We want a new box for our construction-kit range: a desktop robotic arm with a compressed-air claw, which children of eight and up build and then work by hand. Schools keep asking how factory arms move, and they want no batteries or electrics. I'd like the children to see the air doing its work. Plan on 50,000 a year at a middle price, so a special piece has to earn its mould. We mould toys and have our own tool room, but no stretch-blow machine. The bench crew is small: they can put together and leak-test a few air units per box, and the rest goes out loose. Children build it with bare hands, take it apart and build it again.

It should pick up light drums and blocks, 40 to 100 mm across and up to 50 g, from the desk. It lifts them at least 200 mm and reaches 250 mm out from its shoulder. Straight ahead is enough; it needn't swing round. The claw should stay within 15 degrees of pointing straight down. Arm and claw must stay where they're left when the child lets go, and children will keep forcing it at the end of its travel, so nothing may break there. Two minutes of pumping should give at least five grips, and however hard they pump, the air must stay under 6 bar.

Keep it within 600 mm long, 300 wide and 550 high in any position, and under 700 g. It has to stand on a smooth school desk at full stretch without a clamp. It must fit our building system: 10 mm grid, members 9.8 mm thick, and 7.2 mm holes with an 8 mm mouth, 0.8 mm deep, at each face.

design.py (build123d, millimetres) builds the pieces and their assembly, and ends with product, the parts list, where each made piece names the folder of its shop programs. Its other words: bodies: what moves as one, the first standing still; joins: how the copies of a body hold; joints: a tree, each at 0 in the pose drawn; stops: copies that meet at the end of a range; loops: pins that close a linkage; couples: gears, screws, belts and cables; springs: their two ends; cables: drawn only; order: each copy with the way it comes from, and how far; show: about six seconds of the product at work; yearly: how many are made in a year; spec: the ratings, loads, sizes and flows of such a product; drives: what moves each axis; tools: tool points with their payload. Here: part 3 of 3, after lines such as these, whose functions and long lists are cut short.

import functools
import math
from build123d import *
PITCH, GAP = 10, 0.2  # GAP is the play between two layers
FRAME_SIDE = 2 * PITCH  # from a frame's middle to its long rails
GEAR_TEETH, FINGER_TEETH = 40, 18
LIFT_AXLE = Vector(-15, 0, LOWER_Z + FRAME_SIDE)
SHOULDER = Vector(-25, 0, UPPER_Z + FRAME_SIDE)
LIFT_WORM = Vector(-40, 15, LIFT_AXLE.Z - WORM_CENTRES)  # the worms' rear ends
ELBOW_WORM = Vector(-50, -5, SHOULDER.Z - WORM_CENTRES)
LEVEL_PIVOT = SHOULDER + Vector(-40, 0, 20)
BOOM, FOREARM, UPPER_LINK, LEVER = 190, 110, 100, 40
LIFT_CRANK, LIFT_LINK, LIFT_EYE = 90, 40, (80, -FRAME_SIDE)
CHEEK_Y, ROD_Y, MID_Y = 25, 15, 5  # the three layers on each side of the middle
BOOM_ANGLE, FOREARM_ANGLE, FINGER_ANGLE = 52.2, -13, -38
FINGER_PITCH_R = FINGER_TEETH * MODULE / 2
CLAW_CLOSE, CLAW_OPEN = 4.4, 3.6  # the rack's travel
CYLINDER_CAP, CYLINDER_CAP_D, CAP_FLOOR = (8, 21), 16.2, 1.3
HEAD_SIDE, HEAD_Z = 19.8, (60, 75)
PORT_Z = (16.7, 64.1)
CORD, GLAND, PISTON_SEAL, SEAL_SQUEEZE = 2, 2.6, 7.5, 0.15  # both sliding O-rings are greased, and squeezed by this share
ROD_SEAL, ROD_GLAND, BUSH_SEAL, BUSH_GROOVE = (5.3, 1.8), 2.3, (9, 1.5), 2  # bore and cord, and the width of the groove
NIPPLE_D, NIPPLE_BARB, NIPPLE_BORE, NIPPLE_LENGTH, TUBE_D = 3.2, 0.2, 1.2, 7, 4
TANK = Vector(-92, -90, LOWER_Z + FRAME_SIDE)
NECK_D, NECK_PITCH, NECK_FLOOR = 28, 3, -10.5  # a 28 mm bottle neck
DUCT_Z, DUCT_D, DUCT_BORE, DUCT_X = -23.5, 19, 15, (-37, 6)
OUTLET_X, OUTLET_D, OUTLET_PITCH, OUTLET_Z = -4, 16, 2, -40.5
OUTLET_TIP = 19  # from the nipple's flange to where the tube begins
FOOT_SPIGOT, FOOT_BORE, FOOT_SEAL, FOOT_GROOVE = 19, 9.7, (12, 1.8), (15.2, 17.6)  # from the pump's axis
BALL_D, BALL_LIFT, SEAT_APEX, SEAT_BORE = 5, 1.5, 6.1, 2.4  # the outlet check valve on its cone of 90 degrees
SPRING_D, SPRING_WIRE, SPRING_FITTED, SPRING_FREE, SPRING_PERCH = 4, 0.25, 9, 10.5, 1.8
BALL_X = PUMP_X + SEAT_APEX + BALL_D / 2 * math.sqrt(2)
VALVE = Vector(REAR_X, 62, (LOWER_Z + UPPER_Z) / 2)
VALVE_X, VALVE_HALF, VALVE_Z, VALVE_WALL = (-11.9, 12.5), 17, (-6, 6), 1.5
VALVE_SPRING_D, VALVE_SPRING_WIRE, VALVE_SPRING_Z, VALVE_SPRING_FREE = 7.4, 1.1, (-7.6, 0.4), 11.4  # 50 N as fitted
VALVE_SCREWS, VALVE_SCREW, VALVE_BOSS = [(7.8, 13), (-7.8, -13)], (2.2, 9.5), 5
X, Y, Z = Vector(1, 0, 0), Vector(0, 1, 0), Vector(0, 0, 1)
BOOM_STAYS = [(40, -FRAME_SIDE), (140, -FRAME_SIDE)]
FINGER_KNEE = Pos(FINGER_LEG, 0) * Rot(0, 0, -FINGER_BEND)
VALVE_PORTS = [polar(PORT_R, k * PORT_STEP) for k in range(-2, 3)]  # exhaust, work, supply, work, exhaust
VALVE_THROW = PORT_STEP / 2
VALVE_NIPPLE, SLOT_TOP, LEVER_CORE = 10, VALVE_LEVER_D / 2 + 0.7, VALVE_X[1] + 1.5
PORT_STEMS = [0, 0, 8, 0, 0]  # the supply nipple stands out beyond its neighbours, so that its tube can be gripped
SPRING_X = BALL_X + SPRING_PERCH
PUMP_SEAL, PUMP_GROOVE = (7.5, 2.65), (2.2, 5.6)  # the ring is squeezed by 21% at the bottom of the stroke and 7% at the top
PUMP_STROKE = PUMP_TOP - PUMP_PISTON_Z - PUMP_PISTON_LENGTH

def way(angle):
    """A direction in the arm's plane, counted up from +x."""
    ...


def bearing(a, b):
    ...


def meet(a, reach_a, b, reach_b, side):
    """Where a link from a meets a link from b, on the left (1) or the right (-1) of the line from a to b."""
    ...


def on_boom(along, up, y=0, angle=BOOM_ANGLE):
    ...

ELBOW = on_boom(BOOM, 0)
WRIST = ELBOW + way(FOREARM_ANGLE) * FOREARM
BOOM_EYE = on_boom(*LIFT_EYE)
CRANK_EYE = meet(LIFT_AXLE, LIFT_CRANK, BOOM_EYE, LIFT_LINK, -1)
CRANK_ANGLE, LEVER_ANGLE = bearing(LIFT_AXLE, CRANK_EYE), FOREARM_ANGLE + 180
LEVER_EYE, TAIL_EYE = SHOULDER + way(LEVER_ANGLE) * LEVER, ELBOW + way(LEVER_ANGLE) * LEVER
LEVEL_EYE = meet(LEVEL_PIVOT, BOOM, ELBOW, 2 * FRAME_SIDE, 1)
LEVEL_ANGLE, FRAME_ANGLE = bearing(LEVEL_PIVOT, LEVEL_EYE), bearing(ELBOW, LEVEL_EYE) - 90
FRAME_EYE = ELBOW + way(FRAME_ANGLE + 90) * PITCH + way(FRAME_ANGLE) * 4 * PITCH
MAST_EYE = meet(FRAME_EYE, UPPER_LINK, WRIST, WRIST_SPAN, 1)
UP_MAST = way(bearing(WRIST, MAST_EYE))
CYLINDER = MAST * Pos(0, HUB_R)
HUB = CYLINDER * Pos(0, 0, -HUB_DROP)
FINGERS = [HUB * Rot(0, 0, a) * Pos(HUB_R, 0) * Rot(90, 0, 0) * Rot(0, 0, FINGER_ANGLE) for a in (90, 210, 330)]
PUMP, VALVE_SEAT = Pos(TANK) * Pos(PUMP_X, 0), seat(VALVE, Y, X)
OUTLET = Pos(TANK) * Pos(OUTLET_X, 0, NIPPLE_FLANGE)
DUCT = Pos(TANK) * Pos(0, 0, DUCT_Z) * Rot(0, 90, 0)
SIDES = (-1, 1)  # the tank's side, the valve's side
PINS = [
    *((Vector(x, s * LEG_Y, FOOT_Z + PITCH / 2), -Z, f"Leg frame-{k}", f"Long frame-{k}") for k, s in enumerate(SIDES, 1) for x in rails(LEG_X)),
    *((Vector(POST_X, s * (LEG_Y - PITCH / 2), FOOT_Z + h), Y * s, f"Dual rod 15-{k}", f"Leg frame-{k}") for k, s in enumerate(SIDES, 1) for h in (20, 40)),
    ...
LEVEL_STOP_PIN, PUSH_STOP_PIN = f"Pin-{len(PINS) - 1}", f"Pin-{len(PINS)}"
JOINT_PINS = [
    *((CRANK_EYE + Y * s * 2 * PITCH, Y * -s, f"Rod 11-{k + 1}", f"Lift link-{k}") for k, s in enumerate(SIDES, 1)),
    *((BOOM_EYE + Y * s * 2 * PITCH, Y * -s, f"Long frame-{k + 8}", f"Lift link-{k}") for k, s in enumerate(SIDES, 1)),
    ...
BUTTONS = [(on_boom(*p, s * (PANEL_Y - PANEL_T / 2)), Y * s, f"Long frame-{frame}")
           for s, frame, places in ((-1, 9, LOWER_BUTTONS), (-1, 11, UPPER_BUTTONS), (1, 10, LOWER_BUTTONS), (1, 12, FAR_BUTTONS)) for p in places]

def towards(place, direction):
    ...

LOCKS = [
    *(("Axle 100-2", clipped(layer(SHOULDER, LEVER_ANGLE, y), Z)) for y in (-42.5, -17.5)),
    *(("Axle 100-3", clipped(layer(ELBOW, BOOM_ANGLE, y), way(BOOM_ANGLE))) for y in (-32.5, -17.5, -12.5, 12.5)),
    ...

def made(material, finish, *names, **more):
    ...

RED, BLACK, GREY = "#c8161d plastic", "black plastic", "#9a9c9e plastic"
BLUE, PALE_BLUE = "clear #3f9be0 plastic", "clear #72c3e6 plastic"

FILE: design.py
PIECES = {
    **made("ABS", RED, "Long frame", "Leg frame"),
    **made("ABS", BLACK, "Elbow frame", "Rod 3", "Rod 5", "Rod 6", "Rod 11", "Rounded rod", "Mast rod", "Dual rod 15", "Dual rod 5", "Lift link", "Cross rod", "Connector",
           "Finger", "Cylinder cap", "Seal retainer", "Valve body", "Valve cover", "Tank ring", "Pump cap", "Manifold", "Plunger", "Pump handle"),
    **made("ABS", GREY, "Hub block", "Hub plate"),
    **made("acetal (POM)", BLACK, "Pin", "Axle 100", "Axle 125", "Axle 150", "Axle lock", "Short crank", "Long crank", "Worm", "Rack", "Piston",
           "Coupling", "Valve rotor", "Outlet nipple", "Outlet nut"),
    **made("acetal (POM)", BLACK, "Joint pin", "Finger pin", flexible=True),  # stiff pins: only their slit ends, 1 mm thick, spring through a hole
    **made("acetal (POM)", GREY, "Gear", "Pad pin"),
    **made("acetal (POM)", RED, "Button"),
    **made("TPE", BLACK, "Suction cup", "Pad"),
    **made("PP", "#8e1f24 plastic", "Lower panel", "Upper panel", "Far lower panel", "Far upper panel"),
    **made("PC", BLUE, "Cylinder barrel", "Pump barrel"),
    **made("rubber NBR", "black rubber", "Valve seal", "Neck gasket", "Outlet gasket"),
    **made("stainless steel 304", "stainless steel", "Check spring", "Valve spring"),
    **made("PETG", PALE_BLUE, "Tank"),
    **{name: {"bought": f"ORING {bore}x{cord}", "material": "rubber NBR"} for name, (bore, cord) in (("Bush seal", BUSH_SEAL), ("Foot seal", FOOT_SEAL))},
    **{name: {"bought": f"O-ring {bore} x {cord}, NBR 50 Shore A", "material": "rubber NBR", "finish": "black rubber", "grams": grams}
       for name, (bore, cord), grams in (("Rod seal", ROD_SEAL, 0.07), ("Piston seal", (PISTON_SEAL, CORD), 0.11), ("Pump seal", PUMP_SEAL, 0.2))},
    "Check ball": {"bought": f"NBR valve ball {BALL_D} mm", "material": "rubber NBR", "finish": "black rubber", "grams": 0.1},
    "Valve screw": {"bought": f"TAPPING {VALVE_SCREW[0]}x{VALVE_SCREW[1]}"},
}


def copies(name, *numbers):
    return [f"{name}-{k}" for k in numbers]


def pins(first, second=None, name="Pin", table=PINS):
    """The pins that are tight in one piece, and go to another."""
    return [f"{name}-{k}" for k, (_, _, a, b) in enumerate(table, 1) if a == first and second in (None, b)]


def joint_pins(*tight_in):
    return [name for first in tight_in for name in pins(first, None, "Joint pin", JOINT_PINS)]


def buttons(*frames):
    return [f"Button-{k}" for k, (*_, frame) in enumerate(BUTTONS, 1) if frame in frames]


def put(what, direction=None, travel=12, path=None):
    step = {"put": [what] if isinstance(what, str) else what}
    return {**step, "path": path} if path else {**step, "from": direction, "travel": travel} if direction else step


def pinned(first, second, direction, travel=12):
    """The pins go into the first piece, and the second piece onto them."""
    return [put(pins(first, second), direction, 9), put(second, direction, travel)]


def group(name, *steps):
    return {"group": name, "steps": list(steps)}


def tower_side(k, out):
    post, leg = f"Dual rod 15-{k}", f"Leg frame-{k}"
    return [put(post), put(f"Long frame-{k + 2}", -X), *pinned(post, f"Long frame-{k + 4}", -X), *pinned(post, leg, out),
            *pinned(leg, f"Long frame-{k}", -Z), put(f"Leg frame-{k + 2}", X), put(f"Suction cup-{k}", -Z)]


def boom_cheek(k, inward, *panels):
    lower, upper = f"Long frame-{k + 8}", f"Long frame-{k + 10}"
    return [put(lower), put(upper, way(BOOM_ANGLE)), put(list(panels), inward), put(buttons(lower, upper) + pins(lower) + pins(upper) + joint_pins(lower), inward)]


def locked(*numbers):
    """Each lock is clipped on from the side, once its axle is in."""
    return [put(f"Axle lock-{k}", towards(LOCKS[k - 1][1], -X), 14) for k in numbers]


OUTWARD = [towards(HUB * Rot(0, 0, a), -Y) for a in (0, 120, 240)]
BACK_UP = Vector(-60, 0, 50)
ORDER = [
    *tower_side(1, -Y),
    *pinned("Long frame-5", "Rounded rod-1", Y),
    put(pins("Long frame-3", "Rod 5-1"), Y), *pinned("Long frame-5", "Rod 5-1", Y),
    put(["Cross rod-1", "Cross rod-3", "Dual rod 5-3", *joint_pins("Rounded rod-1")], Y), put(["Cross rod-2", "Connector-6"], Y), put(pins("Cross rod-2"), Y),
    put("Worm-2", Z, 60), put("Axle 125-1", -X, 90), *locked(14, 15),
    group("lift crank", put("Gear-1"), put("Axle 100-1", -Y, 75), *locked(9, 10), put("Rod 11-3", Y, 35), put(["Connector-2", *joint_pins("Rod 11-3")], -Y), put("Cross rod-5", -Y),
          group("near crank rod", put("Rod 11-2"), put(joint_pins("Rod 11-2"), Y)), put("@near crank rod", -Y, 35)),
    put("@lift crank", Y, 100),
    group("boom", *boom_cheek(1, Y, "Lower panel-1", "Upper panel-1"), put(copies("Cross rod", 6, 7), Y), put(copies("Connector", 3, 4), Y),
          group("lever", put("Gear-2"), put("Axle 100-2", -Y, 55), put("Rod 6-1", Y, 55), *locked(8, 2, 7), put(joint_pins("Rod 6-1"), Y)), put("@lever", Y, 80),
          group("far cheek", *boom_cheek(2, -Y, "Far lower panel-1", "Far upper panel-1")), put("@far cheek", Y, 35)),
    put("@boom", Y, 110), *locked(1),
    group("far side", *tower_side(2, Y), *pinned("Long frame-4", "Rod 5-2", -Y), put("Connector-1", -Y)), put("@far side", Y, 60),
    put(pins("Long frame-3", "Long frame-7") + pins("Long frame-4", "Long frame-7"), -X),
    group("lower rear", put("Long frame-7"), *pinned("Long frame-7", "Rod 5-3", X), *pinned("Long frame-7", "Rod 11-1", X), put("Cross rod-4", -X), put("Suction cup-3", -Z)),
    put("@lower rear", -X, 30),
    group("upper rear", put("Long frame-8"), *pinned("Long frame-8", "Rod 5-4", X)), put("@upper rear", -X, 40),
    put("Worm-1", -Z, 55), put("Axle 150-1", X, 150), *locked(11, 16),
    put(["Short crank-1", "Long crank-1"], -X, 30), *locked(12, 13),
    put("Lift link-1", path=[Y * 11, X * 70]), put("Lift link-2", path=[Y * -11, X * 70]),
    group("level rod", put("Dual rod 15-3"), *pinned("Dual rod 15-3", "Dual rod 5-1", -way(LEVEL_ANGLE))), put("@level rod", path=[Y * PITCH, BACK_UP]),
    group("elbow frame", put("Elbow frame-1"), put(joint_pins("Elbow frame-1"), -Y)), put("@elbow frame", path=[Y * 10.5, way(BOOM_ANGLE) * 70]),
    group("forearm", put("Dual rod 15-5"), put("Connector-5", way(FOREARM_ANGLE)), put(joint_pins("Dual rod 15-5"), Y), put(joint_pins("Connector-5"), -Y)),
    put("@forearm", way(BOOM_ANGLE + 30), 90),
    put("Axle 100-3", -Y, 80), *locked(3, 4, 5, 6),
    group("push rod", put("Dual rod 15-4"), *pinned("Dual rod 15-4", "Dual rod 5-2", way(BOOM_ANGLE))), put("@push rod", path=[Y * PITCH, BACK_UP]),
    group("mast", put("Mast rod-1"), *pinned("Mast rod-1", "Mast rod-2", UP_MAST), *pinned("Mast rod-2", "Rod 3-1", Y), put(pins("Rod 3-1") + pins("Mast rod-1", "Hub block-1"), Y),
          put(joint_pins("Mast rod-2"), -Y)),
    put("@mast", -Y, 40), put("Rod 11-4", -Y),
    group("claw", put("Rack-1"), put("Hub plate-1", UP_MAST, 35), put("Hub plate-2", -UP_MAST, 20),
          *(put(f"Hub block-{k}", out, 20) for k, out in enumerate(OUTWARD, 1)),
          *(step for k, place in enumerate(FINGERS, 1) for step in (
              group(f"jaw {k}", put(f"Finger-{k}"), put(f"Pad-{k}", towards(place * FINGER_KNEE, X), 30), put(f"Pad pin-{k}", towards(place, Z), 22)),
              put(f"@jaw {k}", towards(place * Rot(0, 0, -FINGER_ANGLE), X), 25), put(f"Finger pin-{k}", towards(place, Z), 35))),
          # the piston lands on the ledge under the head, and backs the coupling as that snaps on
          group("cylinder", put("Cylinder barrel-1"), group("piston", put("Piston-1"), put("Piston seal-1", UP_MAST)), put("@piston", -UP_MAST, 45),
                group("bush", put("Seal retainer-1"), put("Bush seal-1", UP_MAST)), put("@bush", -UP_MAST, 26), put("Rod seal-1", -UP_MAST, 22),
                put("Cylinder cap-1", -UP_MAST, 32), put("Coupling-1", -UP_MAST)),
          put("@cylinder", UP_MAST)),
    put("@claw", Y, 90),
    group("valve", put("Valve body-1"), put("Valve seal-1", -X), put("Valve rotor-1", -X), put("Valve spring-1", -X), put("Valve cover-1", -X),
          put(copies("Valve screw", 1, 2), -X)),
    put("@valve", Y),
    group("tank set", put("Manifold-1"), put("Check spring-1", -X, 25),
          group("pump", put("Pump barrel-1"), put("Foot seal-1", X), put("Check ball-1", X)), put("@pump", -X, 20),
          put("Neck gasket-1", Z, 20), {**put("Tank-1", Z, 12), "lead": NECK_PITCH, "at": TANK}, put("Tank ring-1", Z, 75),
          # the handle is snapped on outside the barrel, with the plunger standing on its piston
          group("plunger", put("Plunger-1"), put("Pump seal-1", -Z), put("Pump cap-1", Z, 40), put("Pump handle-1", Z, 25)), put("@plunger", Z, 85),
          put("Outlet gasket-1", -Z), put("Outlet nipple-1", -Z), {**put("Outlet nut-1", -Z, 35), "lead": OUTLET_PITCH, "at": OUTLET.position},
          put(pins("Manifold-1"), Y), group("guard", put("Finger-4"), put(pins("Finger-4"), -Y)), put("@guard", Y)),
    put("@tank set", -Y),
]

LOOP_PINS = (3, 4, 6, 8, 10)
HUB_PAIRS = ((2, 3), (3, 1), (1, 2))  # the two blocks in which a finger pin lies
SNAPPED = [
    *((f"Joint pin-{k}", tight) for k, (_, _, tight, _) in enumerate(JOINT_PINS, 1)),
    *((f"Joint pin-{k}", link) for k, (*_, link) in enumerate(JOINT_PINS, 1) if k not in LOOP_PINS),
    *((f"Pad pin-{k}", f"Pad-{k}") for k in (1, 2, 3)),
    *((f"Finger pin-{k}", f"Hub block-{block}") for k, pair in enumerate(HUB_PAIRS, 1) for block in pair),
    *((shaft, f"Axle lock-{k}") for k, (shaft, _) in enumerate(LOCKS, 1)),
    *((f"Suction cup-{k}", foot) for k, foot in enumerate(("Leg frame-3", "Leg frame-4", "Cross rod-4"), 1)),
    # the air units, which O-rings make tight
    ("Rack-1", "Coupling-1"), ("Piston-1", "Coupling-1"), ("Cylinder barrel-1", "Cylinder cap-1"),
    ("Pump barrel-1", "Manifold-1"), ("Pump barrel-1", "Pump cap-1"), ("Plunger-1", "Pump handle-1"),
]
PRESSED = [
    # the kit's friction pegs, in holes and sockets
    *((f"Long frame-{k + 2}", f"Dual rod 15-{k}") for k in (1, 2)), *((f"Long frame-{k + 4}", "Long frame-8") for k in (1, 2)),
    *((f"Long frame-{k + 10}", f"Long frame-{k + 8}") for k in (1, 2)), *((f"Leg frame-{k + 2}", f"Long frame-{k}") for k in (1, 2)),
    ("Cross rod-1", "Dual rod 15-1"), ("Cross rod-2", "Cross rod-1"), ("Cross rod-3", "Rod 5-1"), ("Cross rod-4", "Rod 11-1"),
    ("Connector-1", "Rod 5-2"), ("Connector-5", "Dual rod 15-5"), ("Valve body-1", "Long frame-7"), ("Valve body-1", "Long frame-8"),
    ("Long frame-7", "Manifold-1"), ("Long frame-8", "Tank ring-1"),
    *(pair for rod, link, near, far in (("Cross rod-5", 2, "Rod 11-2", "Rod 11-3"), ("Cross rod-6", 3, "Long frame-9", "Long frame-10"),
                                        ("Cross rod-7", 4, "Long frame-11", "Long frame-12"), ("Dual rod 5-3", 6, "Long frame-5", "Long frame-6"))
      for pair in ((rod, near), (f"Connector-{link}", rod), (f"Connector-{link}", far))),
    # its pins and buttons
    *((f"Pin-{k}", piece) for k, (_, _, *pieces) in enumerate(PINS, 1) for piece in pieces if piece),
    *((f"Button-{k}", frame) for k, (*_, frame) in enumerate(BUTTONS, 1)),
    # none of these hangs on its fit: two pegs carry the torque, and locks, barbs or lips keep the piece in place
    ("Gear-1", "Rod 11-3"), ("Gear-2", "Rod 6-1"),
    *((plate, block) for plate in copies("Hub plate", 1, 2) for block in copies("Hub block", 1, 2, 3)),
    *((f"Pad pin-{k}", f"Finger-{k}") for k in (1, 2, 3)),
]


def locks(shaft):
    return [shaft, *(f"Axle lock-{k}" for k, (on_axle, _) in enumerate(LOCKS, 1) if on_axle == shaft)]


CHEEKS = copies("Long frame", 9, 10, 11, 12)
BODIES = {
    "tower": [],
    "lift worm": ["Worm-1", "Short crank-1", *locks("Axle 150-1")],
    "elbow worm": ["Worm-2", "Long crank-1", *locks("Axle 125-1")],
    "lift crank": ["Gear-1", *locks("Axle 100-1"), "Rod 11-2", "Rod 11-3", "Cross rod-5", "Connector-2", *joint_pins("Rod 11-2", "Rod 11-3")],
    "near link": ["Lift link-1"],
    "far link": ["Lift link-2"],
    "boom": [*CHEEKS, *copies("Cross rod", 6, 7), *copies("Connector", 3, 4), "Lower panel-1", "Upper panel-1", "Far lower panel-1", "Far upper panel-1",
             *buttons(*CHEEKS), *joint_pins(*CHEEKS), LEVEL_STOP_PIN, PUSH_STOP_PIN],
    "elbow axle": locks("Axle 100-3"),
    "lever": ["Gear-2", *locks("Axle 100-2"), "Rod 6-1", *joint_pins("Rod 6-1")],
    "push rod": ["Dual rod 15-4", "Dual rod 5-2", *pins("Dual rod 15-4")],
    "level rod": ["Dual rod 15-3", "Dual rod 5-1", *pins("Dual rod 15-3")],
    "elbow frame": ["Elbow frame-1", *joint_pins("Elbow frame-1")],
    "forearm": ["Dual rod 15-5", "Connector-5", *joint_pins("Dual rod 15-5", "Connector-5")],
    "upper link": ["Rod 11-4"],
    "mast": [*copies("Mast rod", 1, 2), "Rod 3-1", *pins("Mast rod-1"), *pins("Mast rod-2"), *pins("Rod 3-1"), *joint_pins("Mast rod-2"), *copies("Hub block", 1, 2, 3),
             *copies("Hub plate", 1, 2), *copies("Finger pin", 1, 2, 3), "Cylinder barrel-1", "Cylinder cap-1", "Seal retainer-1", "Rod seal-1", "Bush seal-1"],
    "piston": ["Piston-1", "Piston seal-1", "Coupling-1", "Rack-1"],
    **{f"finger {k}": [f"Finger-{k}", f"Pad-{k}", f"Pad pin-{k}"] for k in (1, 2, 3)},  # a pad also rocks stiffly on its pin to suit the work
    "plunger": ["Plunger-1", "Pump seal-1", "Pump handle-1"],
    "check ball": ["Check ball-1"],
    "valve lever": ["Valve rotor-1"],
}


def hinge(name, on, moves, at, axis=-Y, **more):
    return {"name": name, "type": "hinge", "on": on, "moves": moves, "at": at, "axis": axis, **more}


def slide(name, on, moves, at, axis, travel, **more):
    return {"name": name, "type": "slide", "on": on, "moves": moves, "at": at, "axis": axis, "range": travel, **more}


def loop(first, second, at):
    return {"between": [first, second], "at": at, "axis": -Y}


def stop(joint, at, *between):
    return {"joint": joint, "at": at, "between": between}


def shoulder_crank(shoulder):
    """The turn of the lower hand crank that moves the boom by so many degrees."""
    eye = meet(LIFT_AXLE, LIFT_CRANK, on_boom(*LIFT_EYE, angle=BOOM_ANGLE + shoulder), LIFT_LINK, -1)
    return round(GEAR_TEETH * (CRANK_ANGLE - bearing(LIFT_AXLE, eye)))


def elbow_crank(forearm):
    """The turn of the upper hand crank that moves the forearm by so many degrees."""
    return round(-GEAR_TEETH * forearm)


# The forearm's upper stop rides on the boom, and keeps it 28 degrees short of the boom's line, where its parallelogram would fold.
SHOULDER_RANGE, ELBOW_RANGE = (-29.6, 9.8), (-69.9, 37.5)
TOOL_POINT = (HUB * Pos(0, 0, -63)).position


def on(body, place, direction):
    return [body, place, Vector(direction).normalized()]


def valve_port(k):
    return (VALVE_SEAT * Pos(*VALVE_PORTS[k], VALVE_Z[1] + PORT_STEMS[k] + 1.2)).position


def working_tube(port, nipple_x, nipple_z, lane, spread, leaves, droop):
    """From the valve in a loop outside the tower, in at its window, up the boom and in an arch to the cylinder; the last three part the two tubes."""
    up_boom, to_cylinder = way(BOOM_ANGLE), towards(CYLINDER, X)
    return [
        on("tower", valve_port(port), X), on("tower", valve_port(port) + X * VALVE_NIPPLE, X),
        on("tower", Vector(-72, 62 - spread, 98 + spread), (1, -0.2, -0.8)), on("tower", Vector(-49, 61 - spread, 88 + spread), X),
        on("tower", Vector(-29 - spread, 58 - spread, 110), (0, -0.2, 1)), on("tower", Vector(-36 - spread, 37, 133 + spread / 2), (0, -1, 0.3)),
        on("tower", Vector(-24, lane + 1, 142), (0.9, -0.2, 0.8)),
        *(on("boom", on_boom(along, TUBE_LANE, lane), up_boom) for along in (30, 90, BOOM_STAYS[1][0])),
        on("boom", on_boom(*leaves, lane), way(BOOM_ANGLE - droop)),
        *(on("mast", (CYLINDER * Pos(-nipple_x - out, 0, nipple_z)).position, to_cylinder) for out in (NIPPLE_LENGTH, 1.2)),
    ]


AIR_BAR, PEAK_BAR = 2.5, 4.5
TUBE_LANE = -9.5  # under the boom's middle, clear of both axles
SUPPLY_TUBE = [on("tower", Vector(place), direction) for place, direction in (
    ((OUTLET * Pos(0, 0, -OUTLET_TIP)).position, -Z), ((-93, -84, 17), (0.3, 0.6, -1)), ((-80, -60, 7), (0.3, 1, 0)), ((-80, -10, 19), (-0.15, 1, 0.35)),
    ((-90, 42, 43), (0, 1, 0.9)), ((-74, 68, 70), (0.8, 0.4, 1)), ((-60, 73, 93), Z), (valve_port(2) + X * 20, -X), (valve_port(2), -X))]
WORKING_TUBES = [working_tube(3, HEAD_SIDE / 2, PORT_Z[1], 12.3, 2.3, (BOOM, -11), 8), working_tube(1, CYLINDER_CAP_D / 2, PORT_Z[0], 16.5, -2.3, (BOOM - 8, -FRAME_SIDE), 30)]

product = {
    "name": "Pneumatic pivoting robotic arm",
    "yearly": 50000,
    "pieces": PIECES,
    "bodies": BODIES,
    "joins": [[*pair, word] for word, pairs in (("snap", SNAPPED), ("press", PRESSED)) for pair in pairs],

    "joints": [
        hinge("shoulder crank", "tower", "lift worm", LIFT_WORM, X, range=sorted(map(shoulder_crank, SHOULDER_RANGE)), holds_by=["Worm-1", "Gear-1"]),
        hinge("elbow crank", "tower", "elbow worm", ELBOW_WORM, X, range=sorted(map(elbow_crank, ELBOW_RANGE)), holds_by=["Worm-2", "Gear-2"]),
        hinge("shoulder", "tower", "boom", SHOULDER),
        hinge("elbow", "boom", "forearm", ELBOW + Y * MID_Y),
        hinge("wrist", "forearm", "mast", WRIST),
        slide("claw", "mast", "piston", CYLINDER.position, UP_MAST, [-CLAW_OPEN, CLAW_CLOSE]),
        *(hinge(f"finger {k}", "mast", f"finger {k}", place.position, towards(place, Z)) for k, place in enumerate(FINGERS, 1)),
        hinge("lift crank", "tower", "lift crank", LIFT_AXLE),
        hinge("near link", "lift crank", "near link", CRANK_EYE - Y * ROD_Y),
        hinge("far link", "lift crank", "far link", CRANK_EYE + Y * ROD_Y),
        hinge("lever", "tower", "lever", SHOULDER),
        hinge("push rod", "lever", "push rod", LEVER_EYE + Y * ROD_Y),
        hinge("level rod", "tower", "level rod", LEVEL_PIVOT - Y * ROD_Y),
        hinge("elbow axle", "boom", "elbow axle", ELBOW),
        hinge("elbow frame", "boom", "elbow frame", ELBOW - Y * MID_Y),
        hinge("upper link", "elbow frame", "upper link", FRAME_EYE - Y * ROD_Y),
        slide("pump", "tower", "plunger", PUMP.position, Z, [0, PUMP_STROKE], holds_by=["Pump seal-1", "Pump barrel-1"]),
        slide("check valve", "tower", "check ball", (DUCT * Pos(0, 0, BALL_X)).position, X, [0, BALL_LIFT], holds_by="load"),
        hinge("valve", "tower", "valve lever", VALVE, X, range=[-VALVE_THROW, VALVE_THROW], holds_by=["Valve seal-1", "Valve rotor-1"]),
    ],
    "loops": [
        loop("near link", "boom", BOOM_EYE - Y * ROD_Y), loop("far link", "boom", BOOM_EYE + Y * ROD_Y), loop("push rod", "forearm", TAIL_EYE + Y * ROD_Y),
        loop("level rod", "elbow frame", LEVEL_EYE - Y * ROD_Y), loop("upper link", "mast", MAST_EYE - Y * ROD_Y),
    ],
    # The worms' lead of 3 degrees locks them, and each runs between two bearings. At a stop a hand crank's jaws click over its axle and spare the gear:
    # the shoulder's at 0.18 N m, the elbow's at 0.13.
    "couples": [
        {"follows": "lift crank", "drive": "shoulder crank", "ratio": -1 / GEAR_TEETH, "between": ["Gear-1", "Worm-1"]},
        {"follows": "lever", "drive": "elbow crank", "ratio": -1 / GEAR_TEETH, "between": ["Gear-2", "Worm-2"]},
        *({"follows": f"finger {k}", "drive": "claw", "ratio": -math.degrees(1 / FINGER_PITCH_R), "between": [f"Finger-{k}", "Rack-1"]} for k in (1, 2, 3)),
    ],
    "stops": [
        stop("shoulder crank", shoulder_crank(SHOULDER_RANGE[0]), "Dual rod 15-3", LEVEL_STOP_PIN), stop("shoulder crank", shoulder_crank(SHOULDER_RANGE[1]), "Lift link-1", "Cross rod-6"),
        stop("elbow crank", elbow_crank(ELBOW_RANGE[0]), "Rod 11-4", "Axle lock-5"), stop("elbow crank", elbow_crank(ELBOW_RANGE[1]), "Dual rod 15-4", PUSH_STOP_PIN),
        stop("claw", -CLAW_OPEN, "Piston-1", "Seal retainer-1"), stop("claw", CLAW_CLOSE, "Rack-1", "Hub plate-1"),
        stop("pump", 0, "Pump handle-1", "Pump cap-1"), stop("pump", PUMP_STROKE, "Plunger-1", "Pump cap-1"),
        stop("check valve", 0, "Check ball-1", "Pump barrel-1"), stop("check valve", BALL_LIFT, "Check ball-1", "Manifold-1"),
        *(stop("valve", side * VALVE_THROW, "Valve rotor-1", "Valve body-1") for side in SIDES),
    ],
    "springs": [
        {"copy": "Check spring-1", "from": ["check ball", (DUCT * Pos(0, 0, SPRING_X)).position], "to": ["tower", (DUCT * Pos(0, 0, SPRING_X + SPRING_FITTED)).position]},
        {"copy": "Valve spring-1", "from": ["tower", VALVE + X * VALVE_SPRING_Z[0]], "to": ["valve lever", VALVE + X * VALVE_SPRING_Z[1]]},
    ],
    # The cylinder is the one powered axis. Closing, 11 mm of bore less the 5.5 mm rod give 14 N at 2 bar and 17 N at 2.5, of which the soft seals take 3 N.
    # It moves from 0.5 bar. At 2 bar each pad presses with 0.4 N, so the three TPE pads (friction 0.9) hold twice the weight of the rated load.
    "drives": [{"joint": "claw", "by": ["Cylinder barrel-1", "Piston-1"], "rated": 11, "peak": 14, "speed": 20}],
    "tools": [{"on": "Hub plate-2", "at": TOOL_POINT, "payload_kg": 0.05}],
    # Air is the only supply; there is nothing electric. The hand pump (12 mm bore, 8 cm3 a stroke, its foot held by the other hand) fills the 0.15 L tank
    # through the check ball, to 2 bar in about 60 strokes. It compresses 3.6 to 1, so the charge ends at 2.5 bar, or 4.5 with the fastest strokes, and needs no relief valve.
    # The valve's centre position shuts all ports and so stops the claw. One tube leads from the tank to its middle port, and two on to the cylinder.
    # They are polyurethane air hoses of 4 x 2.5 and 85 Shore A, rated for 7 bar, which grip their barbed nipples with 13 bar and need no clips.
    "cables": [{"d": TUBE_D, "finish": "clear", "through": route} for route in (SUPPLY_TUBE, *WORKING_TUBES)],
    "order": ORDER,
    "show": [
        *({"move": {"pump": height, "check valve": lift}, "seconds": 0.4} for _ in range(2) for height, lift in ((PUMP_STROKE - 10, 0), (0, BALL_LIFT))),
        {"move": {"check valve": 0, "valve": -VALVE_THROW, "claw": -CLAW_OPEN}, "seconds": 0.5},
        {"move": {"shoulder crank": shoulder_crank(-28), "elbow crank": elbow_crank(-38)}, "seconds": 1.8},
        {"move": {"valve": VALVE_THROW, "claw": CLAW_CLOSE - 0.4}, "seconds": 0.6},
        {"move": {"shoulder crank": shoulder_crank(6), "elbow crank": elbow_crank(30)}, "seconds": 2},
        {"move": {"valve": -VALVE_THROW, "claw": 0}, "seconds": 0.5},
    ],
    "spec": {
        "grams": 650,
        "work": [
            {"drive": "shoulder crank", "by": "finger", "out": "shoulder", "travel": 39, "newtons": 420},
            {"drive": "elbow crank", "by": "finger", "out": "elbow", "travel": 105, "newtons": 200},
            {"drive": "claw", "by": "fluid", "out": "finger 1", "travel": 40, "newtons": 70, "rated": 11},
        ],
        "loads": [{"in": vessel, "bar": PEAK_BAR} for vessel in ("Tank-1", "Pump barrel-1", "Cylinder barrel-1")],
        "flows": [
            {"of": "air", "bar": AIR_BAR, "in": (PUMP * Pos(0, 0, DUCT_Z)).position, "out": (OUTLET * Pos(0, 0, -OUTLET_TIP)).position,
             "open": {"check valve": BALL_LIFT}, "shut": {"check valve": 0}, "bore": 1},
            *({"of": "air", "bar": AIR_BAR, "in": valve_port(2), "out": valve_port(port), "open": {"valve": throw}, "shut": {"valve": 0}, "bore": 1}
              for port, throw in ((1, VALVE_THROW), (3, -VALVE_THROW))),
        ],
    },
}
